**Product**
A six-axis collaborative palletizer: an arm with its gripper, standing on a cabinet that holds its controls.

**Who needs it, and why**
Small packing halls still stack cartons by hand. They need a station that people can work beside and that can move to another line.

**Targets**
- Payload: 20 kg at the gripping face. Closed cartons, top at least 300 × 200 mm, gripped from above.
- Working range: carton tops 400 to 1,600 mm above the floor, out to 1,300 mm from the arm's centre line.
- Pace: seven cartons a minute with nobody near.
- Floor space: 1.9 × 1.3 m at most.
- Mass: 500 kg at most. It is rolled to its place; the floor there may be drilled.

**Supply and surroundings**
- 230 V single phase, 2,500 W; compressed air at 6 bar.
- Indoors, with cardboard dust.
- No loose cable or hose outside the arm.

**Safety**
- ISO 10218-1 and ISO/TS 15066; stop functions to PL d.
- If mains or air fails, the arm must not sink and the carton must not drop.
- A trapped person can be freed without mains.

**Must fit**
- Tool mount to ISO 9409-1.
- Two pallet guides at the conveyor end, centres 1,024 mm apart, each with four M16 bolts on a 54 mm square.

**Making and service**
- 500 stations a year.
- We build packaging machinery. Our mill can't take a piece as long as the base, and what doesn't fit our tumbler is deburred by hand.
- A failed joint can be exchanged on site.

**Design reasoning**

**Where the arm has to stand**

1. **A fixed pedestal, with the shoulder at 1,445 mm.** The cup lips hang 402 mm under the wrist pitch axis, so carton tops at 400 to 1,600 mm put that axis at 802 to 2,002 mm. The middle is 1,402 mm. An arm bolted straight to the deck would have its shoulder at 464 mm. At the top layer its 1,605 mm of links would reach only √(1,605² − 1,538²) = 459 mm. A lifting column would also work, but it adds an axis that this stack height doesn't need.

2. **Two nearly equal links, 800 and 805 mm, side by side.** With the tool down they reach 1.48 m at the lowest layer and 1.51 m at the highest. An elbow with both links in one plane can't fold past itself. Here the centre lines lie 188 mm apart, and the second offset brings the forearm back to 28 mm from the base axis.

**Holding 20 kg at the end of 1.6 m**

3. **Three joint sizes serve six axes.** Carton, gripper and hand weigh about 28 kg. At full stretch with the tool down they load the shoulder with 28 × 9.81 × 1.605 = 441 N·m; the links bring the estimate to 708.

| Joints | Gravity, tool down | Gear, rated (permitted mean) / peak | Motor through gear | Brake |
|---|---|---|---|---|
| Base, shoulder | 0, 708 N·m | 586 / 840 | 5.4 × 161 × 0.7 = 609 | 8 × 161 = 1,288 |
| Elbow, forearm roll | 257, 36 | 281 / 459 | 3 × 121 × 0.8 = 290 | 5 × 121 = 605 |
| Wrist pitch, tool roll | near 0 | 64 / 120 | 0.65 × 161 × 0.7 = 73 | 1 × 161 = 161 |

   At 1.3 m over the lowest layer the shoulder holds about 600 N·m, slightly over rated. A larger gear would hold that without a pause, but would make the shoulder and everything round it wider and heavier. I keep the smaller gear. The controller keeps the mean of each cycle under rated, and the arm waits folded or on its brakes.

4. **Strain wave gears with hollow shafts.** A planetary gearmotor is cheaper to buy, but its shaft is in the way of the lines. Here the bus cable (in the last joint, the tool's leads) and a 6 mm air tube pass through each joint, in bores of 22 mm in the large joints and 14 mm in the wrist. Software limits the turns to spare the cables, and an air swivel in each joint keeps twist out of the tube.

**Joints that can be tested before the arm exists**

5. **Each joint is a cartridge.** Gear, motor, brake, two encoders and drive board are built on a turned motor casing. The cartridge enters the housing's mouth and is clamped against a ledge. Building the joint piece by piece inside the casting would leave its faults to be found and mended there.

6. **Links join by a spigot and radial screws.** An axial bolt circle needs a wider flange or a tool inside the closed joint. Radial countersunk screws are reached from outside. Sixteen M6 at about 8 kN grip with 16 × 8 × 0.15 × 0.073 = 1.4 kN·m, against 840 N·m peak. The spigot is only 0.01 mm under nominal, but in a socket to H8 the play can reach 0.086 mm. The preload lost in closing it has to be worked out, and the socket's tolerance narrowed if the grip falls under the 1,288 N·m of a brake that closes in motion. Two dowels clock the link and back up the grip.

7. **Cast housings, drawn tubes.** Housings are A356 with cored walls of 6, 5 and 4.5 mm. Between motor casing and wall 14, 13 and 9.5 mm stay free for the lines. The upper arm is a 115 × 4 mm tube of 6061; at its turned ends 840 N·m gives 26 MPa.

**Gripping cartons without dropping them**

8. **Eighteen 40 mm cups on one extruded chamber.** At 0.4 bar of vacuum they hold 18 × 1,257 mm² × 0.04 N/mm² = 905 N, against 196 N of weight. The cup field is 124 × 250 mm and fits on the smallest carton. Ball valves close any cup that misses.

9. **The larger 63 mm ISO bolt circle.** On a 50 mm circle the screw heads would lie partly under the 45 mm stem.

10. **Stored air and a valve that stays put.** A bistable valve keeps its state when power fails. A 10 l receiver behind a check valve should give about 6 s to set a carton down. Non-return valves in the two ejectors hold the vacuum if a tube fails.

**A cabinet that doesn't carry the arm**

11. **The pedestal stands inside the cabinet.** Hanging the arm on a 1.5 mm roof above two door openings would let it sway. Four 60 × 60 × 6 mm posts on a 200 mm square take 840 N·m as 2.1 kN each. The arm plate is bolted on after welding, so its milled seat stays flat.

12. **A T-shaped base.** The pallet guides fix a 1,140 mm beam at the conveyor end. Behind it the deck is only 760 mm wide, which leaves room for pallets. With the arm out sideways, load and links tip with roughly 500 N·m about the feet; the rest holds with at least 310 × 9.81 × 0.305 = 928 N·m. A hard stop could still lift the far feet, so each pad has two holes for M12 anchors. Eight anchors that end flush with the floor come with the station, with their M12 bolts. They are set before the arm may run; each new line takes eight new ones. The deck leaves no room for a drill above the pads, so the holes are marked through them and drilled with the station rolled aside.

13. **Castors clear of the floor in work.** Four 200 kg castors hang 19 mm up. Screwing the feet up lets the station down on them.

**Power and stopping**

14. **The arm runs on a 48 V supply.** A 3 kW supply feeds the drive boards through an electronic breaker and two contactors in series. A 15 A fuse at the forearm guards the thinner wrist cores. On a stop the arm halts, the contactors drop and the spring brakes close. A battery and a hold-to-run button release one brake at a time.

**Making 500 a year**

- Housings and arm foot: sand casting. A die-casting tool for each shape isn't justified at 500 to 1,000 castings. Cores need openings, and seats need machining stock.
- Caps: injection moulded in ABS with 1° draft on the walls, in two-plate moulds without slides.
- Casings, plates, flanges, hubs: turned, with related seats in one chucking, then milled or drilled.
- Motor shafts: 42CrMo4, with hardened seal tracks and ground seats.
- Vacuum body: extruded in 6063, then milled at ends and ports.
- Base and pedestal: box section and laser-cut plate, welded. The deck is too long for mill and tumbler, so its edges are deburred by hand.
- Cabinet: laser-cut, folded, welded sheet. Its opening edges are broken by hand.

**Assembly and service**

1. Weld and coat base, pedestal and cabinet; bolt on the arm plate.
2. Bolt pedestal and air receiver to the base, fit castors and feet; lower the fitted cabinet over the pedestal.
3. Build and test six cartridges; screw them into their housings.
4. Bond the tubes into their collars.
5. Build outward from the foot, drawing cable and air tube through each joint.
6. Plug the boards, close the caps, fit the gripper, calibrate.

To exchange a joint, the arm beyond it comes off at its radial screws and the cartridge leaves through the mouth. Boards and plugs are reached under the caps.

**Check against the brief**

- Payload 20 kg: holding it at full stretch is met on peak torque, 708 of 840 N·m. Accelerating it there, and shoulder heating, are to be tested. With the tool held outward the wrist carries about 90 N·m, over its rated 64 but under its peak of 120, so the controller must count that pose in the cycle's mean and wait in it only on the brakes.
- Range: met, 1.48 m at the lowest layer against 1.3 m.
- Seven a minute: to be tested. A 90° swing takes 1.25 s at 120°/s and 240°/s².
- Floor space: met, 1,675 × 1,140 mm over pads and beam, within 1.9 × 1.3 m.
- Mass: met. It was estimated at 380 kg; the pieces add up to about 420, of 500 allowed.
- 230 V, 2,500 W: met by the controller's limit of 42 A on the 48 V bus. With supplies at least 90 and 85% efficient, and the 24 V side at its full 120 W, the station draws 42 × 48 / 0.9 + 120 / 0.85 = 2,381 W. At 55 A the bus alone would take 2,640 W before losses. The lower limit costs acceleration, so the pace is to be tested with it.
- 6 bar air: receiver, swivels and ejectors are rated for it; flow through the long tube is to be tested.
- Dust: seals at joints, caps and doors; to be tested.
- No outside lines: met for arm and gripper, whose lines run inside joints, links and stem; open for the scanners' leads.
- ISO 10218-1, ISO/TS 15066, PL d: missed as long as the station has no safety scanners; contact forces are to be tested, and PL d worked out for each stop function. Contact force is judged from motor current and encoders, without torque sensors, which is the weak spot here. Until measured forces stay within ISO/TS 15066, safety scanners must stop the arm before anyone comes within its reach, placed so that no stacked pallet hides a person from them. Their number, places and distance from the arm have to be worked out from its measured stopping time and from where the pallets stand, and their leads need a way on which they don't lie loose.
- Mains or air failure: brakes hold at least 1.6 times the worst gravity load. Carton holding is to be tested. Without mains the arm can't set the carton down, and if the compressor stops too, only the non-return valves hold it once the receiver is empty. If leaking board then lets it go, the gripper needs a mechanical catch.
- Release without mains: provided, to be tested. It isn't shown for someone under the arm, where a released shoulder or elbow sinks further; a way to raise the link by hand has to be worked out.
- ISO 9409-1 mount: met for bolt circle, recess, dowel and outside. The flange's 88 mm would be no register for a tool, so the 8 mm next to the face are turned down to the standard's 80 mm.
- Pallet guides: met. The hole patterns match, but they are 17 mm clearance holes over a closed beam, where no M16 nut can be held. So two 16 mm plates with M16 threads are welded in under the beam's top before its end caps close it. The guides' bolts draw them up against the beam.
- Joint exchange: possible, but for the base joint the whole arm comes off.

The model below doesn't have the safety scanners yet, and they hold up its release.

design.py (build123d, millimetres) builds the pieces and their assembly, and ends with product, the parts list, where each made piece names the folder of its shop programs. Its other words: bodies: what moves as one, the first standing still; joins: how the copies of a body hold; joints: a tree, each at 0 in the pose drawn; stops: copies that meet at the end of a range; couples: gears, screws, belts and cables; cables: drawn only; order: each copy with the way it comes from, and how far; show: about six seconds of the product at work; yearly: how many are made in a year; spec: the ratings, loads, sizes and flows of such a product; drives: what moves each axis; tools: tool points with their payload; tolerances: datums, sizes and fits that matter, by piece. Part 1 of 5:

FILE: design.py
"""Six-axis collaborative palletizer, 20 kg, on a cabinet base."""

import math
from functools import cache
from types import SimpleNamespace as Sizes

from build123d import *


# ---------------------------------------------------------------- arm: axes
MOUNT_Z = 1225                   # face that the arm stands on
SHOULDER_Z = MOUNT_Z + 220
UPPER_ARM = 800
FOREARM = 805
ELBOW_Z = SHOULDER_Z + UPPER_ARM
JOINT_GAP = 1                    # between two links that turn on each other
LEAD_IN, DOWEL_LEAD = 0.5, 0.3
SLIP = 0.06                      # off the diameter of a spigot
LINK_PLAY = 0.01                 # off the diameter of a link's spigot, on which the radial screws draw its socket tight
CLOSE = 0.02                     # off the diameter of a spigot that centres a gear or an encoder
CAM_PLAY = 0.01                  # off the ground seat of a wave generator
PRESS = 0.04                     # on the diameter of a tube that is pressed in
BOND = 0.06                      # play of a bonded seat
DOWEL_FIT = 0.02                 # a dowel's holes: so much under in the one piece, and over in the other
DOWEL_ZONE = 0.02                # position of a link dowel's hole, from the socket or spigot round it
DOWEL_PLAY = 0.03                # on the diameter of the holes that a pair of dowels slips into
LINK_DOWEL_PLAY = 0.07           # the same in a link's socket, which its spigot centres
TIGHT = 0.01                     # k5 on a bearing seat
SINK = 0.4                       # countersunk heads lie this far under a round face

# ---------------------------------------------------------------- arm: joint modules
# In a module z runs from the housing's mouth to its cap; the branch points to +x, the bulge to -x.
GEAR_TURN, OUTPUT_SCREWS = 15, 8  # clocking of the gear's screw circle
HOLDING_ANGLES, HOLDING_SCREW, HOLDING_GRIP, CASING_DOWEL_ANGLE = (0, 180), (3, 25), 21, 90  # between the gear's screws
PLATE_ANGLES, SKIRT_ANGLES = (30, 150, 280), (0, 120, 250)  # uneven, so that brake plate and drive casing go on one way only
BRAKE_ANGLES, SPACER_ANGLES = (60, 180, 300), (90, 210, 330)
MOTOR_PLUG, BRAKE_PLUG, CENTRE_PLUG, BRANCH_PLUG, TOOL_PLUG = 270, 146, 180, 55, 128  # angles of the board's sockets
MOTOR_LEAD, BRAKE_LEAD, BRAKE_LEAD_D = 225, 164, 2  # where the two leads come up past the board's rim
CAP_ANGLE, CAP_INSET, CAP_BOSS_D, CAP_BOSS_DEPTH = 60, 7, 12, 21  # cap screws
CAP_SPOT_D, CAP_SPOT_DEPTH, CAP_FLOOR, CAP_WELL_D, CAP_TAP = 7.2, 3, 5, 6.5, 10
CAP_DRAFT, GASKET_T, GASKET_GAP, GASKET_WIDTH = 1, 1.5, 1, 3
CAST_R, BOARD_T = 3, 1.6
LANE = 6  # bus cable and air tube lie this far either side of an axis
HAT_RECESS, HAT_SPIGOT, PLATE_RIM, SKIRT_SCREW, SET_SCREW = 1.5, 1.1, 12, (3, 8), (3, 6)
# Over the back of the brake: encoder hub, floor of the drive casing, and the board on its lands.
HUB_Z, HUB_T, FLOOR_Z, FLOOR_T, LAND_H, NOTCH_Z, GAP_PAD_T = 7, 6, 16, 5, 2, 9, 2.5
BOARD_RISE = FLOOR_Z + FLOOR_T + LAND_H
BUSH_Z, BUSH_GRIP, BUSH_H = BOARD_RISE + BOARD_T + 1, 3, 6
SPACER_H, BRACKET_T = 15, 1.52
SWIVEL_D, SWIVEL_L, SWIVEL_H, SWIVEL_NECK, SWIVEL_EAR, SWIVEL_PITCH, PUSH_IN = 10, 15, 11, 7, 9, 10, 5
FUSE, FUSE_AT, FUSE_LUG_T = (20, 10, 8), 17, 1

# What goes with each kind of board. Rings: diameter, height over the brake, thickness.
LARGE_BOARD = Sizes(kind="large", d=114, hole=35, spacer_r=42, lead_r=46, plug_r=48, plug=(10, 22, 12), small_plug=(6, 9, 9), pin_d=2.7, pin_pitch=7, lead_d=6, amps=50,
                    motor_ring=(68, 1, 5), output_ring=(50, HUB_Z + HUB_T, 2), ring_bore=36, head=4.2, window=6.35, notch=9.525, plug_way=14,
                    brake=(96, 22), skirt=(108, 116), land_d=6.5, gap_pad=(48, 14), gap_pad_y=-32,
                    bearing=("6706", 30, 37, 4), hub_d=44, shoulder_d=32, nose_d=28, bore=22, bush_d=33, air_y=-LANE)
SMALL_BOARD = Sizes(kind="small", d=75, hole=19, spacer_r=28, lead_r=28.5, plug_r=30.5, plug=(7, 14, 9), small_plug=(5, 7, 7), pin_d=1.6, pin_pitch=4.6, lead_d=4, amps=12,
                    motor_ring=(41, 1, 5), output_ring=(33, HUB_Z + HUB_T, 2), ring_bore=21, head=3.2, window=4.763, notch=6.35, plug_way=10,
                    brake=(58, 14), skirt=(70, 76), land_d=6, gap_pad=(30, 9), gap_pad_y=-21.5,
                    bearing=("6703", 17, 23, 4), hub_d=29, shoulder_d=18.5, nose_d=16, bore=14, bush_d=20, air_y=-3.7, tool_plug=(5, 11, 7), tool_r=32.5)

# link_dowel: diameter, length, radius, angle to either side of dowel_turn; cord: of the O-rings, with the depth and width of their grooves
SIZE_40 = Sizes(
    size=40, ratio=160, d=182, neck_d=179, bulge=34, wall=6, heel=100, heel_r=8, mouth=109, cap_r=17, cap_wall=3,
    branch=106, branch_d=166, blend=6, socket_d=146, socket_depth=17,
    # all that follows is inside
    gear_d=170, gear_pcd=158, gear_screws=12, gear_screw=(6, 60), output_d=140, output_pcd=122, output_screw=(8, 25), output_turn=22.5, spline_d=103,
    link_screw=(6, 20), link_screws=16, link_dowel=(8, 14, 65, 45), dowel_turn=180, casing_dowel=(4, 10), cord=(1.5, 1.15, 2.1), rings=(145, 106),
    output_z=4, gear_z=11, hat_z=45, casing_z=49, ledge_z=57, ledge_top=81, ledge_d=146, pocket_d=96, pocket_z=-14,
    casing_d=142, casing_end=127, hub_d=80, hub_z=33, stator=(130, 81, 66, 40), winding=7, rotor_d=79.6,
    bearing=("6909", 45, 68, 12), seal=(62, 8), output_seal=(38, 50, 7), shoulder_d=52, seat_d=40, flat=0.8, groove=(37.5, 1.85), clip=(1.75, 48), shaft_bore=34, shaft_z=1, cam=(11, 16),
    plate_z=115, plate_screw=(4, 16), brake_z=131, disc_d=74, brake_r=43, brake_screw=(4, 30),
    tube=(32, 28), board=LARGE_BOARD, cable_d=8, motor="5.4 N m 1.8 kW", holding=8, spring=(0.8, 6, 550),
    grams=dict(ring=1800, flexspline=380, spline=2150, cam=770, stator=2250, rotor=640, brake=720, disc=120, bearing=130))
SIZE_32 = Sizes(
    size=32, ratio=120, d=152, neck_d=150, bulge=50, wall=5, heel=87, heel_r=8, mouth=97, cap_r=17, cap_wall=3,
    branch=90, branch_d=144, blend=5, socket_d=122, socket_depth=15,
    # all that follows is inside
    gear_d=142, gear_pcd=132, gear_screws=12, gear_screw=(5, 45), output_d=115, output_pcd=100, output_screw=(6, 25), output_turn=22.5, spline_d=82,
    link_screw=(5, 20), link_screws=16, link_dowel=(6, 12, 55, 45), dowel_turn=270, casing_dowel=(4, 10), cord=(1.5, 1.15, 2.1), rings=(120, 86),
    output_z=4, gear_z=10, hat_z=34, casing_z=37, ledge_z=44, ledge_top=64, ledge_d=121, pocket_d=76, pocket_z=-13,
    casing_d=116, casing_end=114, hub_d=65, hub_z=25, stator=(105, 65, 53, 40), winding=6, rotor_d=63.8,
    bearing=("6907", 35, 55, 10), seal=(47, 7), output_seal=(30, 40, 7), shoulder_d=41, seat_d=32, flat=0.8, groove=(30.3, 1.6), clip=(1.5, 39), shaft_bore=27, shaft_z=1, cam=(10, 13),
    plate_z=102, plate_screw=(4, 12), brake_z=116, disc_d=70, brake_r=43, brake_screw=(4, 30),
    tube=(25, 22), board=LARGE_BOARD, cable_d=8, motor="3 N m 1.1 kW", holding=5, spring=(0.8, 5, 400),
    grams=dict(ring=1000, flexspline=220, spline=1200, cam=420, stator=1450, rotor=410, brake=600, disc=90, bearing=75))
SIZE_20 = Sizes(
    size=20, ratio=160, d=104, neck_d=101, bulge=15, wall=4.5, heel=62, heel_r=6, mouth=68, cap_r=11, cap_wall=2.5,
    branch=62, branch_d=96, blend=4, socket_d=78, socket_depth=12,
    # all that follows is inside
    gear_d=90, gear_pcd=84, gear_screws=12, gear_screw=(3, 35), output_d=70, output_pcd=62, output_screw=(4, 20), output_turn=0, spline_d=52,
    link_screw=(4, 16), link_screws=8, link_dowel=(4, 10, 35, 33.75), dowel_turn=90, casing_dowel=(3, 8), cord=(1, 0.78, 1.4), rings=(75, 54),
    output_z=3, gear_z=7, hat_z=25, casing_z=28, ledge_z=33, ledge_top=50, ledge_d=77, pocket_d=46, pocket_z=-10,
    casing_d=76, casing_end=74, hub_d=43, hub_z=20, stator=(70, 42, 40, 18), winding=5, rotor_d=41,
    bearing=("6805", 25, 37, 7), seal=(32, 4), output_seal=(20, 28, 4), shoulder_d=28.5, seat_d=22, flat=0.6, groove=(21, 1.3), clip=(1.2, 27), shaft_bore=18, shaft_z=2, cam=(9, 9),
    plate_z=65, plate_screw=(3, 8), brake_z=76, disc_d=42, brake_r=25, brake_screw=(3, 20),
    tube=(16, 14), board=SMALL_BOARD, cable_d=5, motor="0.65 N m 330 W", holding=1, spring=(0.5, 4, 160),
    grams=dict(ring=340, flexspline=75, spline=290, cam=105, stator=340, rotor=75, brake=160, disc=25, bearing=22))
PILOT, TUBE_SEAT, SPRING_GAP, ENCODER_GAP, DOWEL_OUT = 2, 2, 2, 0.6, 4
RUBBER_FIT = 0.3  # on the diameter of a seal or grommet that is pressed in
for j in (SIZE_40, SIZE_32, SIZE_20):
    j.flange_z, j.flange_top = -JOINT_GAP - j.socket_depth, j.output_z + PILOT
    j.land_end = j.flange_top + 0.5  # of the output seal's land on the motor shaft
    j.lead_d, j.brake = j.board.lead_d, j.board.brake
    j.bearing_z = j.ledge_z - j.bearing[3]
    j.plate_screw_z = (j.plate_z + j.casing_end) / 2
    j.brake_back = j.brake_z + j.brake[1]
    j.disc = (j.brake_z + 2, j.brake[1] / 2)
    j.shaft_end = j.brake_back + j.board.motor_ring[1] + j.board.motor_ring[2]
    j.board_z = j.brake_back + BOARD_RISE
    j.tube_end, j.tube_seat = j.brake_back + HUB_Z + HUB_T, j.tube[0] - 0.5  # both ends of the cable tube are turned to this
    j.link_bore = 2 * (j.link_dowel[2] - j.link_dowel[0])  # of the rings that hold the link dowels
    j.way_r = (j.casing_d + j.d - 2 * j.wall) / 4  # middle of the cable way between casing and housing

# Each kind of housing: its module, the heights of its rim and its cap's crown over the branch, and the slant of that rim.
HOUSINGS = BASE_HOUSING, SHOULDER_HOUSING, ELBOW_HOUSING, WRIST_HOUSING, HAND_HOUSING = (
    Sizes(name="Base", j=SIZE_40, rim=74, crown=113, slant=12),
    Sizes(name="Shoulder", j=SIZE_40, rim=93, crown=113, slant=0),
    Sizes(name="Elbow", j=SIZE_32, rim=94, crown=114, slant=0),
    Sizes(name="Wrist", j=SIZE_20, rim=84, crown=98, slant=0),
    Sizes(name="Hand", j=SIZE_20, rim=34, crown=83, slant=23))
for h in HOUSINGS:
    h.top = h.j.mouth + h.crown

UPPER_Y = -(SIZE_40.branch + JOINT_GAP + SIZE_40.mouth)
FORE_Y = UPPER_Y + SIZE_32.mouth + JOINT_GAP + SIZE_32.branch
TOOL_Y = FORE_Y - (SIZE_20.mouth + JOINT_GAP + SIZE_20.branch)

# ---------------------------------------------------------------- arm: foot, links and tool flange
FOOT_D, FOOT_WALL, FOOT_FLANGE_D, FOOT_FLANGE_T, FOOT_FILLET = 174, 8, 250, 12, 5
FOOT_PCD, FOOT_BOLTS, FOOT_DOWEL_D, FOOT_DOWEL_L = 210, 6, 8, 16
FOOT_DOWEL_DEPTH, FOOT_DOWEL_SEAT = 10, 7  # blind holes in arm plate and foot shut each dowel in
FOOT_DOWEL_ZONE, FOOT_LINK_ZONE = 0.03, 0.025  # position of these holes, and of the link dowels' at the foot's other end
FOOT_LIP = (28, 44)  # under the socket's face: where its shoulder ends, and where that has run out into the wall
FOOT_H = SHOULDER_Z - SIZE_40.mouth - JOINT_GAP - MOUNT_Z
UPPER_TUBE, FORE_TUBE = Sizes(d=115, wall=4, screw=(4, 10)), Sizes(d=82, wall=3, screw=(3, 8))
TUBE_GLUE, TUBE_SCREWS, TUBE_SCREW_IN, COLLAR_GAP = 0.2, 4, 14, 0.2
TUBE_TURNED = 1  # off the diameter of a link tube's ends, which makes drawn stock round
# band: the straight part at the housing; flare: where the cone has reached the neck
SHOULDER_COLLAR = Sizes(j=SIZE_40, tube=UPPER_TUBE, length=68, band=18, flare=40, neck_d=127, engage=42)
ELBOW_COLLAR = Sizes(j=SIZE_32, tube=UPPER_TUBE, length=70, band=10, flare=42, neck_d=126, engage=42)
ROLL_COLLAR = Sizes(j=SIZE_32, tube=FORE_TUBE, length=75, band=19, flare=52, neck_d=93, engage=32)
WRIST_COLLAR = Sizes(j=SIZE_20, tube=FORE_TUBE, length=45, band=6, flare=20, neck_d=93, engage=32)
UPPER_TUBE.length = UPPER_ARM - SIZE_40.branch - SIZE_32.branch - sum(c.length - c.engage for c in (SHOULDER_COLLAR, ELBOW_COLLAR))
FORE_TUBE.length = FOREARM - SIZE_32.mouth - JOINT_GAP - SIZE_20.branch - sum(c.length - c.engage for c in (ROLL_COLLAR, WRIST_COLLAR))
TOOL_D, TOOL_H = 88, 53
TOOL_FACE_D, TOOL_FACE_H = 80, 8  # outside of the ISO 9409 face, a register for tools
TOOL_WELL, TOOL_FLOOR, TOOL_SOCKET_Z = 32, (14, 23), 30
PORT_D, AIR_PORT, SIGNAL_PORT = 11, (-SMALL_BOARD.air_y, 0), (-7.8, 0)  # M8 x 1 in the floor of the well, where the gripper is plugged on
TOOL_PCD, TOOL_RECESS, TOOL_RECESS_DEPTH, TOOL_THREAD, TOOL_DOWEL_D, TOOL_DOWEL_DEPTH = 63, 40, 6, 12, 6, 8  # ISO 9409-1-63-4-M6
TOOL_Z = ELBOW_Z - SIZE_20.mouth - JOINT_GAP - TOOL_H

# ---------------------------------------------------------------- gripper
STEM_D, STEM_WALL, STEM_LENGTH, STEM_FLANGE_T = 45, 4, 142, 12
STEM_SPIGOT, STEM_BORE, STEM_SEAT, STEM_SCREW = 22, 23, 6.5, (4, 10)
STEM_WELL, STEM_WELL_Z, GRIPPER_PLUG = 26, -16, (9.5, 25)
LOOP_TURN = 600  # degrees that air tube and lead coil round inside the stem
CARRIER_D, CARRIER_H, CARRIER_RIM = 128, 27, 7
CARRIER_RECESS, CARRIER_RECESS_H, CARRIER_PCD, CARRIER_SEAT, CARRIER_THREAD = 70, 16, 104, 5, 9
VENT_D, VENT_AT = 5, (0, 30)  # lets air in to the release valve
BODY_W, BODY_H, BODY_L = 130, 46, 238
SLOT_Z, SLOT_MOUTH, SLOT_W, SLOT_LIP, SLOT_DEPTH = 20, 6, 10, 1.5, 4.5  # T-slot along each side
BODY_WALL, BODY_SIDE, BODY_FLOOR, BODY_RIB, BODY_RIB_H, BODY_PORT = 4, 7.5, 7, 10, 16, 6.5
EJECTOR_D, EJECTOR_L, EJECTOR_HEAD, EJECTOR_NOSE = 22, 104, (26, 2), 16
EJECTOR_CORE, EJECTOR_DRILL, EJECTOR_SEAT, EJECTOR_LEAD = 20, 21.5, EJECTOR_L + 1, 0.8  # the bore as extruded and as drilled, and its reamed seats
EJECTOR_Z = BODY_H - BODY_WALL - EJECTOR_D / 2
END_W, END_H, END_T, END_R = 134, 52, 10, 4
END_GASKET_T, END_GAP, END_SEAT, END_THREAD = 1, 0.8, 4.5, 12
CUP_D, CUP_H, CUP_PITCH, CUP_ROWS, CUP_COLUMNS, FITTING_H = 40, 45, 42, 6, 3, 8
SUCTION_D, SUCTION_Y = 8, 1.5 * CUP_PITCH
G18, G18_PITCH, G18_DRILL = 9.73, 0.907, 8.8  # G 1/8
SWITCH_AT, SWITCH_H, AIR_D = (22, 10), 13, 6
RELEASE_AT, RELEASE_VALVE = (-23, 0), (20, 14)
BODY_Z = TOOL_Z - STEM_FLANGE_T - STEM_LENGTH - CARRIER_H - BODY_H

# ---------------------------------------------------------------- base
DECK_Z, DECK_T, DECK_W, DECK_END, DECK_R = 244, 9.53, 760, 925, 6
BEAM_X, BEAM_W, BEAM_L, BEAM_CAP_T = -745, 180, 1140, 3.04
FRAME_H, RAIL_W, FRAME_WALL, FRAME_R = 110, 60, 4, 6
FRAME_Z = DECK_Z - DECK_T - FRAME_H
CROSS_X = 210
EDGE_BREAK = 0.5  # on the cut edges of deck and under plates
GUIDE_Y, GUIDE_PITCH, GUIDE_D = 512, 54, 17  # bolt holes for the pallet guides
GUIDE_PLATE, GUIDE_PLATE_T, GUIDE_THREAD = 90, 15.88, 16  # tapped plates inside the beam, where no nut can be held
FEET_X, FEET_Y, PAD_D, PAD_H, STUD_TOP, STUD_HOLE = (-680, 850), 305, 140, 22, 150, 24
ANCHOR_D, ANCHOR_PCD = 14, 104  # two holes in each pad, for M12 floor anchors
BOSS_D, BOSS_H = 46, 25
CASTORS = ((-530, FEET_Y), (720, FEET_Y))
CASTOR_H, CASTOR_WHEEL, CASTOR_PITCH, CASTOR_PLATE_T = 96, 75, 56, 3
UNDER_PLATES, UNDER_L = ((-720, -485), (675, 900)), 720
UNDER_Z = FRAME_Z - DECK_T
TANK_AT, TANK_D, TANK_L, TANK_AXIS, TANK_FEET, TANK_FOOT_T = (525, -45), 180, 430, 106, (130, 70), 3  # air receiver on the deck
TANK_PORTS, TANK_BOSS, G14, G14_PITCH = (-110, -15, 45), 8, 13.16, 1.337  # G 1/4 along its top
CHECK_VALVE, TANK_OUTLET, PRESSURE_SWITCH = (15, 34), (13, 18), (24, 45)  # diameter and height

# ---------------------------------------------------------------- pedestal
SOLE_L, SOLE_W, SOLE_T, SOLE_BOLT_X, SOLE_BOLT_Y = 370, 280, 12.7, 160, (35, 105)
POST, POST_WALL, POST_R, POST_PITCH, BRACE, BRACE_WALL, BRACE_R, BRACE_Z = 60, 6, 9, 200, 40, 3, 5, 760
POST_CAP, POST_CAP_T, PLATE_BOLT, PLATE_BOLT_SEAT = 56, 12.7, (10, 20), 5.5
ARM_PLATE_W, ARM_PLATE_T, ARM_PLATE_HOLE, ROOF_SCREW_AT = 290, 15.88, 70, (135, 55)
ARM_SEAT_D, ARM_SEAT_H = FOOT_FLANGE_D + 4, 15  # the plate is bolted on, so no weld warps its seat
POST_L = MOUNT_Z - ARM_SEAT_H - POST_CAP_T - DECK_Z - SOLE_T

# ---------------------------------------------------------------- cabinet
SHEET, BEND_R, CORNER_R = 1.52, 1.9, 20
CAB_X0, CAB_X1, CAB_Y, CAB_SLOPE, CAB_SEAM = -330, 870, 185, 270, 90
CAB_TOP = MOUNT_Z - ARM_SEAT_H + ARM_PLATE_T + SHEET
DOOR_Z0, DOOR_Z1, DOOR_X0, DOOR_X1, MULLION, DOOR_CUT = 298, 1167, -286, 795, (212, 266), 230
DOOR_GAP, DOOR_DEPTH = 3, 14
REBATE, REBATE_DEPTH, REBATE_LIP, SEAL_W, SEAL_T = 12, 18, 14, 12, 6  # a door's edge presses its seal in by a third
HINGE_Z, HINGE_H, HINGE_LEAF, HINGE_T, HINGE_PITCH, HINGE_SCREW_X, DOOR_OPENS = (340, 720, 1100), 50, 25, 6, 30, 17.5, 110
HINGE_BAR_W, HINGE_BAR_T, STRIP_W, STRIP_T, STRIP_IN = 44, 6.35, 24, 3.04, 8
HANDLE_Z, HANDLE_IN, HANDLE_CUT = 730, 66, (22, 90)
LOCK_Z, LOCK_IN, PANEL_HOLE, LOCK_CAM = (482, 975), 42, 22.5, 37
WINDOW_Y, WINDOW_Z, WINDOW_LAP = 118, (295, DOOR_Z1), 20
SERVICE_T, SERVICE_EARTH = 2.66, (40, 400)
REGULATOR_Z, REGULATOR_OUT, REGULATOR_PITCH = 760, 46, 36
SENSOR_SOCKETS = ((-91, 588), (143, 337))
HOSE_COVER_AT, HOSE_COVER, HOSE_SPACER, HOSE_SPACER_Y = (-228, -62), (160, 195), 55, 60
ROOF_PLUGS = ((400, -100), (400, 85))
ENTRY_AT, ENTRY, ENTRY_CUT = (350, 140), (120, 60, 28), (100, 40)
FLOOR_ANGLE, FLOOR_WALL, FLOOR_SCREW_Y, FLOOR_X, FLOOR_SCREW_X = 35, 3, 160, (-290, 840), (-260, 280, 540, 800)
SCREEN_AT, SCREEN_CUT, SCREEN_STUDS = -52, (190, 250), (104, 110)  # on the slope, from its middle
BUTTON_AT, BUTTON_Y, RELEASE_Y, STOP_Y = 125, (-90, -40, 10), -140, 100
SAFETY_SOCKETS = ((-120, 320), (-120, 380))  # on the rear end
FAN_Z, FAN_CUT, OUTLET_AT, ISOLATOR_Z, MAINS_AT, EARTH_AT = 440, 125, (380, 1060), 840, (120, 320), (230, 400)
EARTH_BAR, EARTH_STUD_PITCH, EARTH_PITCH, EARTH_WAYS, LUG_T = (12, 130, 6), 114, 13, 7, 0.8
DECK_EARTH, SOLE_EARTH = (275, 70), (SOLE_BOLT_X, 0)
PANEL_X, PANEL_Z, PANEL_T, PANEL_STANDOFF, PANEL_SCREW_IN = (295, 765), (330, 930), 2.66, 12, 14
PANEL_Y = CAB_Y - PANEL_STANDOFF - PANEL_T
RAIL_Z, RAIL_L = (850, 705), 420  # IEC 60715 top-hat rail, 35 x 7.5
# On the rails: rail, x, width, height, depth.
GEAR = {"Breaker": (0, 345, 36, 85, 70), "Mains filter": (0, 392, 55, 90, 60), "Logic supply": (0, 442, 40, 125, 113), "Backup unit": (0, 495, 60, 125, 113),
        "Safety relay": (0, 550, 45, 99, 114), "Contactor": (0, 598, 45, 80, 90), "Shunt regulator": (0, 705, 60, 110, 100), "Terminals": (1, 395, 120, 50, 45),
        "Release supply": (1, 476, 32, 90, 70), "Vacuum valve": (1, 510, 26, 100, 50), "Bus breaker": (1, 546, 27, 85, 70), "IO module": (1, 640, 140, 90, 60)}
CONTACTOR_PITCH = 50
BOXES = {"Bus supply": (410, 485, 178, 250, 64), "Controller": (640, 485, 200, 230, 110)}  # x, z, width, height, depth


# ---------------------------------------------------------------- threads and features
PITCH = {3: 0.5, 4: 0.7, 5: 0.8, 6: 1, 8: 1.25, 10: 1.5, 12: 1.75, 20: 2.5}
TAP_DRILL = {3: 2.5, 4: 3.3, 5: 4.2, 6: 5, 8: 6.8, 10: 8.5, 12: 10.2, 20: 17.5}
CLEAR = {3: 3.4, 4: 4.5, 5: 5.5, 6: 6.6, 8: 9, 10: 11, 12: 13.5}
CAP_HEAD = {3: (5.5, 2.5), 4: (7, 3), 5: (8.5, 4), 6: (10, 5), 8: (13, 6), 10: (16, 8), 12: (18, 10)}  # ISO 4762: head, key
COUNTERBORE = {3: 6, 4: 8, 5: 10, 6: 11, 8: 14, 10: 18}
KEY = {3: 2, 4: 2.5, 5: 3, 6: 4, 8: 5}  # ISO 7380 and ISO 10642
NUT = {4: (7, 3.2), 5: (8, 4.7), 6: (10, 5.2), 12: (18, 10.8), 20: (30, 18)}  # ISO 4032
UP = (Align.CENTER, Align.CENTER, Align.MIN)
DOWN = (Align.CENTER, Align.CENTER, Align.MAX)
FLIP = Rot(180, 0, 0)


def tan(degrees):
    return math.tan(math.radians(degrees))


def polar(r, angle):
    return r * math.cos(math.radians(angle)), r * math.sin(math.radians(angle))


def circle_of(pcd, count, turn=0):
    return [polar(pcd / 2, turn + 360 * k / count) for k in range(count)]


def radial(d, z, angles):
    """Places round a cylinder, their z pointing outward."""
    return [Rot(0, 0, a) * Pos(d / 2, 0, z) * Rot(0, 90, 0) for a in angles]


def evenly(count, turn=0):
    return [turn + 360 * k / count for k in range(count)]


def R(radius):
    """Marks a corner of an outline as rounded; a plain number there is a chamfer."""
    return -radius


def outline(points, plane=Plane.XZ):
    """The face inside points (u, v) or (u, v, corner)."""
    spots, runs = [Vector(p[0], p[1]) for p in points], []
    for k, point in enumerate(points):
        here, corner = spots[k], point[2] if len(point) > 2 else 0
        back, on = (spots[k - 1] - here).normalized(), (spots[(k + 1) % len(spots)] - here).normalized()
        half = math.radians(back.get_angle(on)) / 2
        reach = corner if corner >= 0 else -corner / math.tan(half)
        crest = here + (back + on).normalized() * -corner * (1 / math.sin(half) - 1) if corner < 0 else None
        runs.append((here + back * reach, crest, here + on * reach))
    edges = []
    for (start, crest, end), (following, _, _) in zip(runs, runs[1:] + runs[:1]):
        if (end - start).length > 1e-6:
            edges.append(Edge.make_line(start, end) if crest is None else Edge.make_three_point_arc(start, crest, end))
        if (following - end).length > 1e-6:
            edges.append(Edge.make_line(end, following))
    return plane * Face(Wire(edges))


class Turned(BasePartObject):
    """An outline (r, z) revolved about z."""

    def __init__(self, points, mode=Mode.ADD):
        super().__init__(Solid.revolve(outline(points), 360, Axis.Z), mode=mode)


class Ring(Turned):
    def __init__(self, bore, d, z, length, edge=0, mode=Mode.ADD):
        super().__init__([(bore / 2, z, edge if bore else 0), (d / 2, z, edge), (d / 2, z + length, edge), (bore / 2, z + length, edge if bore else 0)], mode)


class Drilled(Turned):
    """A blind hole down from z = 0, with the drill's point."""

    def __init__(self, d, depth):
        super().__init__([(0, 0), (d / 2, 0), (d / 2, -depth), (0, -depth - 0.3 * d)], Mode.SUBTRACT)


class Tapped(Turned):
    """A blind thread down from z = 0, drilled three pitches deeper."""

    def __init__(self, d, depth):
        core, floor = TAP_DRILL[d] / 2, depth + 3 * PITCH[d]
        super().__init__([(0, 0), (d / 2, 0), (d / 2, -depth), (core, -depth), (core, -floor), (0, -floor - 0.6 * core)], Mode.SUBTRACT)


class Reamed(Turned):
    """A blind hole for a dowel, down from z = 0; fit is added to its diameter."""

    def __init__(self, d, fit, depth, lead=0):
        r, core, floor = (d + fit) / 2, d / 2 - 0.1, depth + 0.6
        mouth = [(r + lead, 0), (r, -lead)] if lead else [(r, 0)]
        super().__init__([(0, 0), *mouth, (r, -depth), (core, -depth), (core, -floor), (0, -floor - 0.6 * core)], Mode.SUBTRACT)


class DowelHole(Turned):
    """The same, reamed down to the drill's point and with a lead-in."""

    def __init__(self, d, fit, depth):
        r = (d + fit) / 2
        super().__init__([(0, 0), (r + DOWEL_LEAD, 0), (r, -DOWEL_LEAD), (r, -depth), (0, -depth - 0.3 * d)], Mode.SUBTRACT)


class Through(Turned):
    """A hole through one wall, down from z = 0."""

    def __init__(self, d, depth):
        super().__init__([(0, 1), (d / 2, 1), (d / 2, -depth), (0, -depth)], Mode.SUBTRACT)


class Sunk(Turned):
    """The seat of an ISO 10642 screw in a round wall."""

    def __init__(self, d, depth):
        rim, hole = 1.12 * d + SINK, CLEAR[d] / 2
        super().__init__([(0, 1), (rim + 1, 1), (hole, hole - rim), (hole, -depth), (0, -depth)], Mode.SUBTRACT)


class Egg(BasePartObject):
    """An outline (r, z) led round two axes that lie bulge apart along -x."""

    def __init__(self, points, bulge, mode=Mode.ADD):
        side = outline(points, Plane.YZ)
        halves = [Solid.revolve(side, -180, Axis.Z), Pos(-bulge, 0, 0) * Solid.revolve(side, 180, Axis.Z)]
        middle = [Solid.extrude(face, (-bulge, 0, 0)) for face in (side, Rot(0, 0, 180) * side)]
        super().__init__(halves[0].fuse(*middle, halves[1]).clean(), mode=mode)


class Hexagon(BasePartObject):
    def __init__(self, flats, z, length, mode=Mode.ADD):
        super().__init__(Solid.extrude(outline([polar(flats / math.sqrt(3), a) for a in evenly(6)], Plane.XY.offset(z)), (0, 0, length)), mode=mode)


class Block(BasePartObject):
    """A box between two values on each axis."""

    def __init__(self, x, y, z, mode=Mode.ADD):
        (x0, x1), (y0, y1), (z0, z1) = sorted(x), sorted(y), sorted(z)
        super().__init__(Solid.make_box(x1 - x0, y1 - y0, z1 - z0, Plane((x0, y0, z0))), mode=mode)


def both(half):
    return -half, half


# ---------------------------------------------------------------- standard parts
@cache
def cap_screw(d, length):
    head, key = CAP_HEAD[d]
    with BuildPart() as part:
        Turned([(0, -length), (d / 2, -length, min(0.12 * d, 0.6)), (d / 2, 0), (head / 2, 0), (head / 2, d, 0.1 * d), (0, d)])
        Hexagon(key, 0.45 * d, d, Mode.SUBTRACT)
    return part.part


@cache
def sunk_screw(d, length):
    with BuildPart() as part:
        Turned([(0, -length), (d / 2, -length, 0.1 * d), (d / 2, -0.62 * d), (1.12 * d, 0), (0, 0)])
        Hexagon(KEY[d], -0.44 * d, d, Mode.SUBTRACT)
    return part.part


@cache
def button_screw(d, length):
    head = 1.9 * d if d < 6 else 1.75 * d
    with BuildPart() as part:
        Turned([(0, -length), (d / 2, -length, min(0.12 * d, 0.6)), (d / 2, 0), (head / 2, 0), (head / 2, 0.55 * d, R(0.47 * d)), (0, 0.55 * d)])
        Hexagon(KEY[d], 0.22 * d, d, Mode.SUBTRACT)
    return part.part


@cache
def set_screw(d, length):
    with BuildPart() as part:
        Turned([(0, -length), (d / 2, -length, 0.12 * d), (d / 2, 0), (0, 0)])
        Hexagon(d / 2, -0.5 * d, d, Mode.SUBTRACT)
    return part.part


@cache
def o_ring(bore, cord):
    with BuildPart() as part:
        Torus((bore + cord) / 2, cord / 2)
    return part.part


@cache
def nut(d):
    flats, height = NUT[d]
    with BuildPart() as part:
        Hexagon(flats, 0, height)
        Turned([(d / 2, 0), (flats / 2, 0), (0.6 * flats, 0.07 * flats), (0.6 * flats, height - 0.07 * flats), (flats / 2, height), (d / 2, height)], Mode.INTERSECT)
    return part.part


@cache
def flanged_screw(d, length):
    """ISO 7380-2."""
    screw = button_screw(d, length)
    with BuildPart() as part:
        add(screw)
        Ring(0, 2.27 * d, 0, 0.2 * d)
    return part.part


@cache
def lock_nut(d):
    """ISO 7040, with its nylon insert."""
    (flats, height), plain = NUT[d], nut(d)
    with BuildPart() as part:
        add(plain)
        Turned([(d / 2, height), (0.47 * flats, height), (0.4 * flats, height + 0.3 * d), (d / 2, height + 0.3 * d)])
    return part.part


@cache
def dowel(d, length):
    with BuildPart() as part:
        Ring(0, d, 0, length, 0.1 * d)
    return part.part


@cache
def ring(bore, d, length, edge=0):
    with BuildPart() as part:
        Ring(bore, d, 0, length, edge)
    return part.part


@cache
def spacer(d, flats, length, stud):
    """A hexagon spacer, with a stud below or tapped at both ends."""
    with BuildPart() as part:
        Hexagon(flats, 0, length)
        Ring(0, d, length - 3 * d, 3 * d, mode=Mode.SUBTRACT)
        Ring(0, d, -stud, stud or 3 * d, mode=Mode.ADD if stud else Mode.SUBTRACT)
    return part.part


# ---------------------------------------------------------------- joint housings and caps
def rim_plane(h, lift=0):
    return Plane((0, 0, h.j.mouth + h.rim), x_dir=(1, 0, tan(h.slant)), z_dir=(-tan(h.slant), 0, 1)).offset(lift)


def branch_plane(j):
    """On the end face of the branch, z pointing out."""
    return Plane((j.branch, 0, j.mouth), x_dir=(0, 1, 0), z_dir=(1, 0, 0))


def cap_bosses(h):
    """Where the axes of the four cap screws meet the rim."""
    x, y = polar(h.j.d / 2 - CAP_INSET, CAP_ANGLE)
    return [(u, v, h.j.mouth + h.rim + u * tan(h.slant)) for u in (x, -x - h.j.bulge) for v in (y, -y)]


def link_angles(j):
    return evenly(j.link_screws, 180 / j.link_screws)


def link_screw_places(j, d=None):
    """Round a socket whose face is z = 0 and which opens upward."""
    return radial(d or j.branch_d, -j.socket_depth / 2, link_angles(j))


def link_dowel_places(j, z, turn=270):
    """The two dowels that clock a link and take the torque that its socket's grip doesn't. In a branch they lie toward the housing's mouth."""
    _, _, r, spread = j.link_dowel
    return [Pos(*polar(r, turn + a), z) for a in both(spread)]


class LinkDowelHole(Reamed):
    """Tight in a spigot, and a slip fit in the floor of its socket."""

    def __init__(self, j, tight):
        super().__init__(*link_dowel_hole(j, tight), DOWEL_LEAD)


def link_dowel_hole(j, tight):
    d, length = j.link_dowel[:2]
    return (d, -DOWEL_FIT, length / 2) if tight else (d, LINK_DOWEL_PLAY, length / 2 + 0.5)


def branch_dowels(j):
    return [branch_plane(j).location * p for p in link_dowel_places(j, -j.socket_depth)]


def flange_dowels(j):
    return [p * FLIP for p in link_dowel_places(j, j.flange_z, j.dowel_turn)]


def spigot_dowels(j):
    return [p * FLIP for p in link_dowel_places(j, -j.socket_depth)]


def casing_dowel_place(j):
    return Pos(*polar(j.gear_pcd / 2, CASING_DOWEL_ANGLE), j.ledge_z)


def spot_faces(j):
    """Diameter and places of the spot faces for the four link screws that lie in the branch's blend."""
    angles = [a + turn for a in (90, 270) for turn in both(180 / j.link_screws)]
    return math.ceil(4 * (1.12 * j.link_screw[0] + SINK)) / 2, radial(j.branch_d, -j.socket_depth / 2, angles)


def thread_depth(screw, grip):
    return math.ceil(screw[1] - grip + 2 * PITCH[screw[0]])


def housing_skin(h):
    j, heel = h.j, h.j.mouth - h.j.heel
    with BuildPart() as part:
        Egg([(0, heel - j.d / 2 * tan(2)), (j.d / 2, heel, R(j.heel_r)), (j.d / 2, h.top), (0, h.top)], j.bulge)
        Ring(0, j.neck_d, 0, j.mouth)
        with Locations(branch_plane(j).location * Rot(0, 0, 90)):
            Cylinder(j.branch_d / 2, j.branch, align=DOWN)
        fillet([e for e in part.edges(Select.LAST) if e.geom_type == GeomType.BSPLINE], j.blend)
    return part.part


def housing_room(h):
    """The cored inside, from the ledge up past the rim."""
    j, inside = h.j, h.j.d / 2 - h.j.wall
    with BuildPart() as part:
        Egg([(0, j.ledge_top), (inside, j.ledge_top, R(CAST_R)), (inside, h.top), (0, h.top)], j.bulge)
        if j.bulge > 4 * j.wall:  # the bulge is cored down beside the ledge
            with BuildSketch(Plane.XY.offset(floor := j.mouth - j.heel + j.wall + 1)) as pocket:
                with Locations((-j.bulge, 0)):
                    Circle(inside)
                Circle(j.d / 2, mode=Mode.SUBTRACT)
                fillet([v for v in pocket.vertices() if abs(v.Y) > 1], 5)
            extrude(amount=j.ledge_top + CAST_R - floor)
            fillet(part.edges().group_by(Axis.Z)[0], CAST_R)
        with BuildSketch(branch_plane(j)):  # cable way into the branch
            Circle(j.socket_d / 2 - j.wall)
            with Locations((0, j.ledge_top - j.mouth)):
                Rectangle(j.d, j.d, align=(Align.CENTER, Align.MAX), mode=Mode.SUBTRACT)
        extrude(amount=-j.branch)
        for x, y, z in cap_bosses(h):
            with BuildSketch(Plane((x, y, z - CAP_BOSS_DEPTH))):
                SlotCenterPoint(polar(CAP_INSET / 2, turn := math.copysign(CAP_ANGLE if x > 0 else 180 - CAP_ANGLE, y)), polar(CAP_INSET, turn), CAP_BOSS_D)
            extrude(amount=h.top, mode=Mode.SUBTRACT)
    return part.part


def housing(h):
    j, skin, room = h.j, housing_skin(h), housing_room(h)
    with BuildPart() as part:
        add(skin)
        split(bisect_by=rim_plane(h), keep=Keep.BOTTOM)
        add(room, mode=Mode.SUBTRACT)
        Turned([(0, 0), (j.gear_d / 2 + LEAD_IN, 0), (j.gear_d / 2, LEAD_IN), (j.gear_d / 2, j.ledge_z), (j.ledge_d / 2, j.ledge_z, LEAD_IN),
                (j.ledge_d / 2, j.ledge_top), (0, j.ledge_top)], Mode.SUBTRACT)
        with Locations([Pos(x, y, j.ledge_z) * FLIP for x, y in circle_of(j.gear_pcd, j.gear_screws, GEAR_TURN)]):
            Tapped(j.gear_screw[0], thread_depth(j.gear_screw, j.ledge_z - j.gear_z))
        with Locations(casing_dowel_place(j) * FLIP):
            DowelHole(j.casing_dowel[0], DOWEL_FIT, DOWEL_OUT + 0.5)
        with Locations(branch_plane(j).location):
            Turned([(0, 0), (j.socket_d / 2 + LEAD_IN, 0), (j.socket_d / 2, -LEAD_IN), (j.socket_d / 2, -j.socket_depth), (0, -j.socket_depth)], Mode.SUBTRACT)
            with Locations(link_screw_places(j)):
                Sunk(j.link_screw[0], (j.branch_d - j.socket_d) / 2 + 1)
            spot_d, spots = spot_faces(j)
            with Locations(spots):
                Cylinder(spot_d / 2, 2 * j.blend, align=UP, mode=Mode.SUBTRACT)
        with Locations(branch_dowels(j)):
            LinkDowelHole(j, False)
        with Locations([(x, y, z - CAP_SPOT_DEPTH) for x, y, z in cap_bosses(h)]):
            Cylinder(CAP_SPOT_D / 2, 3 * CAP_SPOT_DEPTH, align=UP, mode=Mode.SUBTRACT)
            Tapped(3, CAP_TAP)
    return part.part


def cap_dome(h, inset=0):
    """The cap's outside, or with its wall as inset its inside; both run on below the rim."""
    j = h.j
    low = j.mouth + h.rim - (j.d / 2 + j.bulge) * tan(h.slant)
    r = lambda z: j.d / 2 - inset - (z - low) * tan(CAP_DRAFT)
    return [(0, low - 2), (r(low - 2), low - 2), (r(h.top - inset), h.top - inset, R(j.cap_r - inset)), (0, h.top - inset)]


def cap_well(h, z):
    """Screw well and clearance hole over a boss at height z, with draft."""
    floor, hole = z + CAP_FLOOR, CLEAR[3] / 2
    return [(0, z - CAP_SPOT_DEPTH), (hole, z - CAP_SPOT_DEPTH), (hole + 0.1, floor), (CAP_WELL_D / 2, floor),
            (CAP_WELL_D / 2 + (h.top - floor) * tan(0.6), h.top), (0, h.top)]


def cap_spigot(z):
    """Locates the cap in the spot face of a boss at height z."""
    return [(0, z - CAP_SPOT_DEPTH), (CAP_SPOT_D / 2 - 0.3, z - CAP_SPOT_DEPTH), (CAP_SPOT_D / 2 - 0.15, z + CAP_FLOOR), (0, z + CAP_FLOOR)]


def cap_room(h):
    j = h.j
    with BuildPart() as room:
        Egg(cap_dome(h, j.cap_wall), j.bulge)
        for x, y, z in cap_bosses(h):
            with Locations((x, y, z - CAP_FLOOR)):
                Cone(CAP_WELL_D / 2 + 2, CAP_WELL_D / 2 + 2 + h.top * tan(0.6), h.top, align=UP, mode=Mode.SUBTRACT)
    return room.part


def cap(h):
    room = cap_room(h)
    with BuildPart() as part:
        Egg(cap_dome(h), h.j.bulge)
        add(room, mode=Mode.SUBTRACT)
        split(bisect_by=rim_plane(h, GASKET_GAP), keep=Keep.TOP)
        for x, y, z in cap_bosses(h):
            with Locations((x, y, 0)):
                Turned(cap_spigot(z))
                Turned(cap_well(h, z), Mode.SUBTRACT)
    return part.part


def cap_gasket(h):
    """Flat, as it lies in the plane of the rim."""
    j, stretch = h.j, 1 / math.cos(math.radians(h.slant))
    with BuildPart() as part:
        with BuildSketch():
            for r, mode in ((j.d / 2 - 0.3, Mode.ADD), (j.d / 2 - 0.3 - GASKET_WIDTH, Mode.SUBTRACT)):
                end = [(stretch * x, y) for x, y in (polar(r, a) for a in range(-90, 91, 15))]
                other = [(-stretch * j.bulge - x, -y) for x, y in end]
                with BuildLine():
                    for side in (end, other):
                        for k in range(0, len(side) - 1, 2):
                            ThreePointArc(*side[k:k + 3])
                    Line(end[-1], other[0])
                    Line(other[-1], end[0])
                make_face(mode=mode)
        extrude(amount=GASKET_T)
    return part.part


# ---------------------------------------------------------------- joint cartridges: made pieces, all
def casing_outline(j):
    stator, seat, seal, spigot, nose = j.stator[0] / 2, j.bearing[2] / 2, j.seal[0] / 2, (hat_recess(j) - CLOSE) / 2, j.casing_z - HAT_SPIGOT
    return [(seal, j.hub_z, LEAD_IN), (j.hub_d / 2, j.hub_z, LEAD_IN), (j.hub_d / 2, nose, R(0.5)), (spigot, nose, 0.3), (spigot, j.casing_z), ((j.gear_d - SLIP) / 2, j.casing_z, 0.3),
            ((j.gear_d - SLIP) / 2, j.ledge_z, LEAD_IN), (j.casing_d / 2, j.ledge_z, R(0.5)), (j.casing_d / 2, j.casing_end, LEAD_IN), (stator, j.casing_end, LEAD_IN),
            (stator, j.stator[2]), (stator - 1.5, j.stator[2]), (stator - 1.5, j.ledge_z, R(1)), (seat, j.ledge_z, LEAD_IN), (seat, j.bearing_z),
            (seal - 1, j.bearing_z), (seal - 1, j.hub_z + j.seal[1]), (seal, j.hub_z + j.seal[1])]


def hat_recess(j):
    """Diameter at which the motor casing centres the gear."""
    return j.output_d + 2


def holding_holes(j, z):
    """Two screws hold the gear on the motor casing until the cartridge is in its housing."""
    return [(*polar(j.gear_pcd / 2, a), z) for a in HOLDING_ANGLES]


def motor_casing(j):
    with BuildPart() as part:
        Turned(casing_outline(j))
        with Locations(gear_holes(j, j.ledge_z)):
            Through(CLEAR[j.gear_screw[0]], j.ledge_z - j.casing_z)
        with Locations(holding_holes(j, j.ledge_z)):
            Through(HOLDING_SCREW[0], j.ledge_z - j.casing_z)
        with Locations(casing_dowel_place(j)):
            Through(j.casing_dowel[0] - DOWEL_FIT, j.ledge_z - j.casing_z)
        with Locations(radial(j.casing_d, j.plate_screw_z, PLATE_ANGLES)):
            Sunk(j.plate_screw[0], (j.casing_d - j.stator[0]) / 2 + 1)
    return part.part


def plate_outline(j):
    """Its rim centres the brake inside and the drive casing outside."""
    spigot, seat, floor = (j.stator[0] - SLIP) / 2, j.bearing[2] / 2, j.plate_z + j.bearing[3] + SPRING_GAP
    outer, inner, top = (j.board.skirt[0] - CLOSE) / 2, (j.brake[0] + SLIP) / 2, j.brake_z + PLATE_RIM
    return [(seat, j.plate_z, LEAD_IN), (spigot, j.plate_z, LEAD_IN), (spigot, j.casing_end), (j.casing_d / 2, j.casing_end, 0.3), (j.casing_d / 2, j.brake_z, LEAD_IN),
            (outer, j.brake_z), (outer, top, LEAD_IN), (inner, top, LEAD_IN), (inner, j.brake_z), (seat - 3, j.brake_z, LEAD_IN), (seat - 3, floor), (seat, floor)]


def across_radius(r, angle, length):
    """The two ends of a slot that lies across the radius."""
    return [tuple(Vector(polar(r, angle)) + polar(half, angle + 90))[:2] for half in both(length / 2)]


def plug_way(b):
    """The motor lead passes the brake plate here, with its plug on."""
    return across_radius(b.lead_r - 1, MOTOR_LEAD, b.plug_way)


class Slot(BaseSketchObject):
    def __init__(self, ends, width):
        start, end = (Vector(p) for p in ends)
        super().__init__(SlotCenterPoint((start + end) / 2, end, width, mode=Mode.PRIVATE), align=None)


def plate_thread(j):
    return thread_depth(j.plate_screw, (j.casing_d - j.stator[0]) / 2 - SINK)


def rim_screw_places(j):
    return radial(j.board.skirt[0], j.brake_z + PLATE_RIM / 2, SKIRT_ANGLES)


def brake_plate(j):
    with BuildPart() as part:
        Turned(plate_outline(j))
        with Locations([(*polar(j.brake_r, a), j.brake_z) for a in BRAKE_ANGLES]):
            Through(j.brake_screw[0], j.brake_z - j.plate_z)
        with BuildSketch(Plane.XY.offset(j.plate_z)):
            Slot(plug_way(j.board), j.board.notch)
        extrude(amount=j.brake_z + PLATE_RIM - j.plate_z, mode=Mode.SUBTRACT)
        with Locations(rim_screw_places(j)):
            Through(SKIRT_SCREW[0], (j.board.skirt[0] - j.brake[0]) / 2 + 1)
        with Locations(radial(j.stator[0] - SLIP, j.plate_screw_z, PLATE_ANGLES)):
            Tapped(j.plate_screw[0], plate_thread(j))
    return part.part


def shaft_outline(j, stock=0):
    """stock: left on the two journals, the wave generator's seat and the output seal's land for grinding."""
    seat, journal, rotor, bore = (j.seat_d - SLIP / 2) / 2, (j.bearing[1] + TIGHT) / 2 + stock, (j.shoulder_d - BOND) / 2, j.shaft_bore / 2
    land, cam = j.output_seal[0] / 2 + stock, (j.seat_d - CAM_PLAY) / 2 + stock
    encoder_z, encoder = j.brake_back + j.board.motor_ring[1], (j.seat_d - 1 - CLOSE) / 2
    return [(bore, j.shaft_z), (land, j.shaft_z, 0.4 + stock), (land, j.land_end), (cam, j.land_end, 0.4 + stock), (cam, sum(j.cam)), (journal, sum(j.cam), LEAD_IN + stock), (journal, j.ledge_z),
            (rotor, j.ledge_z, 0.3), (rotor, j.stator[2] - 4, R(0.5)), (rotor + 2, j.stator[2] - 4, 0.3), (rotor + 2, j.stator[2], 0.3), (rotor, j.stator[2], R(0.5)), (rotor, j.plate_z, LEAD_IN),
            (journal, j.plate_z), (journal, j.disc[0], LEAD_IN + stock), (seat, j.disc[0]), (seat, encoder_z, 0.2), (encoder, encoder_z), (encoder, j.shaft_end, 0.3), (bore, j.shaft_end)]


def clip_grooves(j):
    """Where the two DIN 471 grooves begin."""
    return j.cam[0] - j.groove[1], sum(j.disc)


def shaft_flats(j):
    """From and to along the shaft: for the wave generator, and for brake disc and encoder."""
    return (j.land_end, sum(j.cam) - 0.5), (j.disc[0] + 0.5, j.shaft_end)


def motor_shaft(j):
    with BuildPart() as part:
        Turned(shaft_outline(j))
        for z in clip_grooves(j):
            Ring(j.groove[0], j.seat_d + 1, z, j.groove[1], mode=Mode.SUBTRACT)
        for span in shaft_flats(j):
            Block((j.seat_d / 2 - j.flat, j.seat_d), both(j.seat_d), span, Mode.SUBTRACT)
    return part.part


def flange_outline(j):
    rim, pilot, tube_z = (j.socket_d - LINK_PLAY) / 2, (j.spline_d - SLIP) / 2, j.pocket_z + TUBE_SEAT
    seal, floor = j.output_seal[1] / 2, j.flange_top - j.output_seal[2]
    return [(j.pocket_d / 2, j.flange_z, LEAD_IN), (rim, j.flange_z, 1), (rim, j.output_z, LEAD_IN), (pilot, j.output_z), (pilot, j.flange_top, LEAD_IN),
            (seal, j.flange_top, LEAD_IN), (seal, floor), (j.tube_seat / 2, floor, LEAD_IN), (j.tube_seat / 2, tube_z), (j.tube[1] / 2, tube_z), (j.tube[1] / 2, j.pocket_z, R(1.5)),
            (j.pocket_d / 2, j.pocket_z, R(1))]


def output_holes(j):
    return circle_of(j.output_pcd, OUTPUT_SCREWS, j.output_turn)


def output_seat(j):
    """Depth of the counterbores in the output flange."""
    return j.output_screw[0] + 0.5


def link_thread(j):
    return thread_depth(j.link_screw, (j.branch_d - j.socket_d) / 2 - SINK) + 1


def output_flange(j):
    with BuildPart() as part:
        Turned(flange_outline(j))
        with Locations([Pos(x, y, j.flange_z) * FLIP for x, y in output_holes(j)]):
            Through(COUNTERBORE[j.output_screw[0]], output_seat(j))
            Through(CLEAR[j.output_screw[0]], j.output_z - j.flange_z)
        with Locations(flange_screw_places(j)):
            Tapped(j.link_screw[0], link_thread(j))
        with Locations(flange_dowels(j)):
            LinkDowelHole(j, True)
    return part.part


def flange_screw_places(j):
    return radial(j.socket_d - LINK_PLAY, j.flange_z + j.socket_depth / 2, link_angles(j))

def tube_outline(j):
    """Pressed into the output flange; the encoder hub goes over its other end."""
    start, low, high = j.pocket_z + TUBE_SEAT, j.flange_top - j.output_seal[2] + 1, j.tube_end - HUB_T - 1
    r, tight, loose = j.tube[0] / 2, (j.tube_seat + PRESS) / 2, (j.tube_seat - CLOSE) / 2
    return [(j.tube[1] / 2, start), (tight, start, 0.3), (tight, low), (r, low), (r, high), (loose, high), (loose, j.tube_end, 0.3), (j.tube[1] / 2, j.tube_end)]


def cable_tube(j):
    with BuildPart() as part:
        Turned(tube_outline(j))
    return part.part


def hub_outline(j):
    """z = 0 is the back of the brake. Over the tube's socket lie the encoder ring's seat, the bearing's journal, and a nose for the edge bush."""
    b, top = j.board, BUSH_Z + BUSH_GRIP
    (_, ring_z, ring_t), journal_end = b.output_ring, FLOOR_Z + b.bearing[3] + 1
    seat, journal, nose, bore, tube = (b.ring_bore - CLOSE) / 2, (b.bearing[1] + TIGHT) / 2, b.nose_d / 2, b.bore / 2, j.tube[1] / 2
    throat = [(bore, ring_z + tube - bore, R(2))] * (tube > bore)
    return [(j.tube_seat / 2, HUB_Z, 0.3), (b.hub_d / 2, HUB_Z, 0.3), (b.hub_d / 2, ring_z, 0.3), (seat, ring_z), (seat, ring_z + ring_t, 0.3), (b.shoulder_d / 2, ring_z + ring_t),
            (b.shoulder_d / 2, FLOOR_Z), (journal, FLOOR_Z), (journal, journal_end, 0.3), (nose, journal_end), (nose, top, 0.3), (bore, top), *throat, (tube, ring_z), (j.tube_seat / 2, ring_z)]


def hub_screw_place(d):
    return radial(d, HUB_Z + HUB_T / 2, [0])[0]


def encoder_hub(j):
    with BuildPart() as part:
        Turned(hub_outline(j))
        with Locations(hub_screw_place(j.board.hub_d)):
            Through(SET_SCREW[0], (j.board.hub_d - j.tube_seat) / 2 + 1)
    return part.part


def drive_casing_outline(b, top=FLOOR_Z + FLOOR_T):
    """A cup over the brake, whose back is z = 0. It carries the hub's bearing and the board, and leads the bridge's heat to the housing."""
    (bore, d), low = b.skirt, -b.brake[1]
    return [(bore / 2, low, LEAD_IN), (d / 2, low, 0.3), (d / 2, top), (b.bearing[2] / 2, top), (b.bearing[2] / 2, FLOOR_Z, LEAD_IN), (bore / 2, FLOOR_Z, R(1))]


def lands(b):
    return [polar(b.spacer_r, a) for a in SPACER_ANGLES]


def head_windows(b):
    return [across_radius((ring[0] - b.head + 1) / 2, angle, b.d / 11) for ring, angle in ((b.motor_ring, 180), (b.output_ring, 0))]


def lead_ways(b):
    """Open notches, through which the motor's and the brake's lead pass with their plugs on."""
    return [[polar(r, angle) for r in (b.skirt[1] / 2 + b.notch, b.lead_r - 1.5)] for angle in (MOTOR_LEAD, BRAKE_LEAD)]


def skirt_screw_places(b):
    return radial(b.skirt[1], PLATE_RIM / 2 - b.brake[1], SKIRT_ANGLES)


def drive_casing(b):
    with BuildPart() as part:
        Turned(drive_casing_outline(b))
        with Locations([(x, y, BOARD_RISE) for x, y in lands(b)]):
            Cylinder(b.land_d / 2, LAND_H, align=DOWN)
            Through(3, LAND_H + FLOOR_T)
        with BuildSketch(Plane.XY.offset(NOTCH_Z)):
            for ends in head_windows(b):
                Slot(ends, b.window)
            for ends in lead_ways(b):
                Slot(ends, b.notch)
        extrude(amount=BOARD_RISE, mode=Mode.SUBTRACT)
        with Locations(skirt_screw_places(b)):
            Sunk(SKIRT_SCREW[0], (b.skirt[1] - b.skirt[0]) / 2 + 1)
    return part.part


def swivel_screws(b):
    return [(x, b.air_y - SWIVEL_EAR) for x in (0, SWIVEL_PITCH)]


def swivel_bracket(b):
    """Bridges two of the board's screws."""
    x, y = lands(b)[2]
    near, far = y - 4, b.air_y - SWIVEL_D / 2 - 0.5
    with BuildPart() as part:
        with BuildSketch():
            with Locations((0, (near + far) / 2)):
                RectangleRounded(2 * x + 8, far - near, 2)
            with Locations(lands(b)[1:] + swivel_screws(b)):
                Circle(CLEAR[3] / 2, mode=Mode.SUBTRACT)
        extrude(amount=BRACKET_T)
    return part.part


def lead_notches(b):
    """Where the motor's and the brake's lead pass the board: radius, angle and the notch's width."""
    return [((b.d - d - 1) / 2, angle, d + 1.5) for d, angle in ((b.lead_d, MOTOR_LEAD), (BRAKE_LEAD_D, BRAKE_LEAD))]


def drive_board(b):
    with BuildPart() as part:
        with BuildSketch():
            Circle(b.d / 2)
            Circle(b.hole / 2, mode=Mode.SUBTRACT)
            with Locations(lands(b)):
                Circle(1.6, mode=Mode.SUBTRACT)
            for r, angle, width in lead_notches(b):
                SlotCenterPoint(polar(r + width, angle), polar(r, angle), width, mode=Mode.SUBTRACT)
            for r, angle, pins in ((b.plug_r, CENTRE_PLUG, 2), (b.plug_r, BRANCH_PLUG, 2), (b.lead_r, MOTOR_PLUG, 3)):  # power pins of the sockets
                with Locations(Rot(0, 0, angle) * Pos(r, 0)), GridLocations(0, 2 * b.pin_pitch / (pins - 1), 1, pins):
                    Circle(b.pin_d / 2, mode=Mode.SUBTRACT)
        extrude(amount=BOARD_T)
    return part.part


# ---------------------------------------------------------------- joint cartridges: bought units, all
def gear_holes(j, z):
    return [(x, y, z) for x, y in circle_of(j.gear_pcd, j.gear_screws, GEAR_TURN)]


def raceway(j, play):
    """The vee between the rings of the crossed roller bearing."""
    r, z, vee = j.output_d / 2 + play, (j.gear_z + j.hat_z) / 2, j.size / 10
    return [(r, z - vee), (r + vee * 0.8, z), (r, z + vee)]


def roller_ring(j):
    with BuildPart() as part:
        Turned([(j.output_d / 2 + 0.05, j.gear_z), *raceway(j, 0.05), (j.output_d / 2 + 0.05, j.hat_z), ((j.gear_d - SLIP) / 2, j.hat_z), ((j.gear_d - SLIP) / 2, j.gear_z, 0.3)])
        with Locations(gear_holes(j, j.hat_z)):
            Through(CLEAR[j.gear_screw[0]], j.hat_z)
        with Locations(holding_holes(j, j.hat_z)):
            Through(CLEAR[HOLDING_SCREW[0]], j.hat_z)
        with Locations(holding_holes(j, j.casing_z - HOLDING_GRIP)):
            Cylinder(COUNTERBORE[HOLDING_SCREW[0]] / 2, j.hat_z, align=DOWN, mode=Mode.SUBTRACT)
    return part.part


class Groove(Ring):
    """For an O-ring of that bore, up from z."""

    def __init__(self, j, bore, z):
        cord, depth, width = j.cord
        super().__init__(bore + cord - width, bore + cord + width, z, depth, mode=Mode.SUBTRACT)


def flexspline(j):
    r, rim, recess, floor = j.spline_d / 2 - 0.1, (j.gear_d - SLIP) / 2, hat_recess(j) / 2, j.casing_z - HAT_RECESS
    with BuildPart() as part:
        Turned([(r - 1, j.cam[0] - 1), (r, j.cam[0] - 1), (r, floor - 1), (recess, floor - 1), (recess, j.hat_z), (rim, j.hat_z),
                (rim, j.casing_z, 0.3), (recess, j.casing_z, 0.3), (recess, floor), (r - 1, floor)])
        Groove(j, j.rings[0], j.casing_z - j.cord[1])
        with Locations(gear_holes(j, j.casing_z)):
            Through(CLEAR[j.gear_screw[0]], j.casing_z)
        with Locations(holding_holes(j, j.casing_z)):
            Through(CLEAR[HOLDING_SCREW[0]], j.casing_z)
    return part.part


def spline_thread(j):
    return thread_depth(j.output_screw, j.output_z - j.flange_z - output_seat(j))
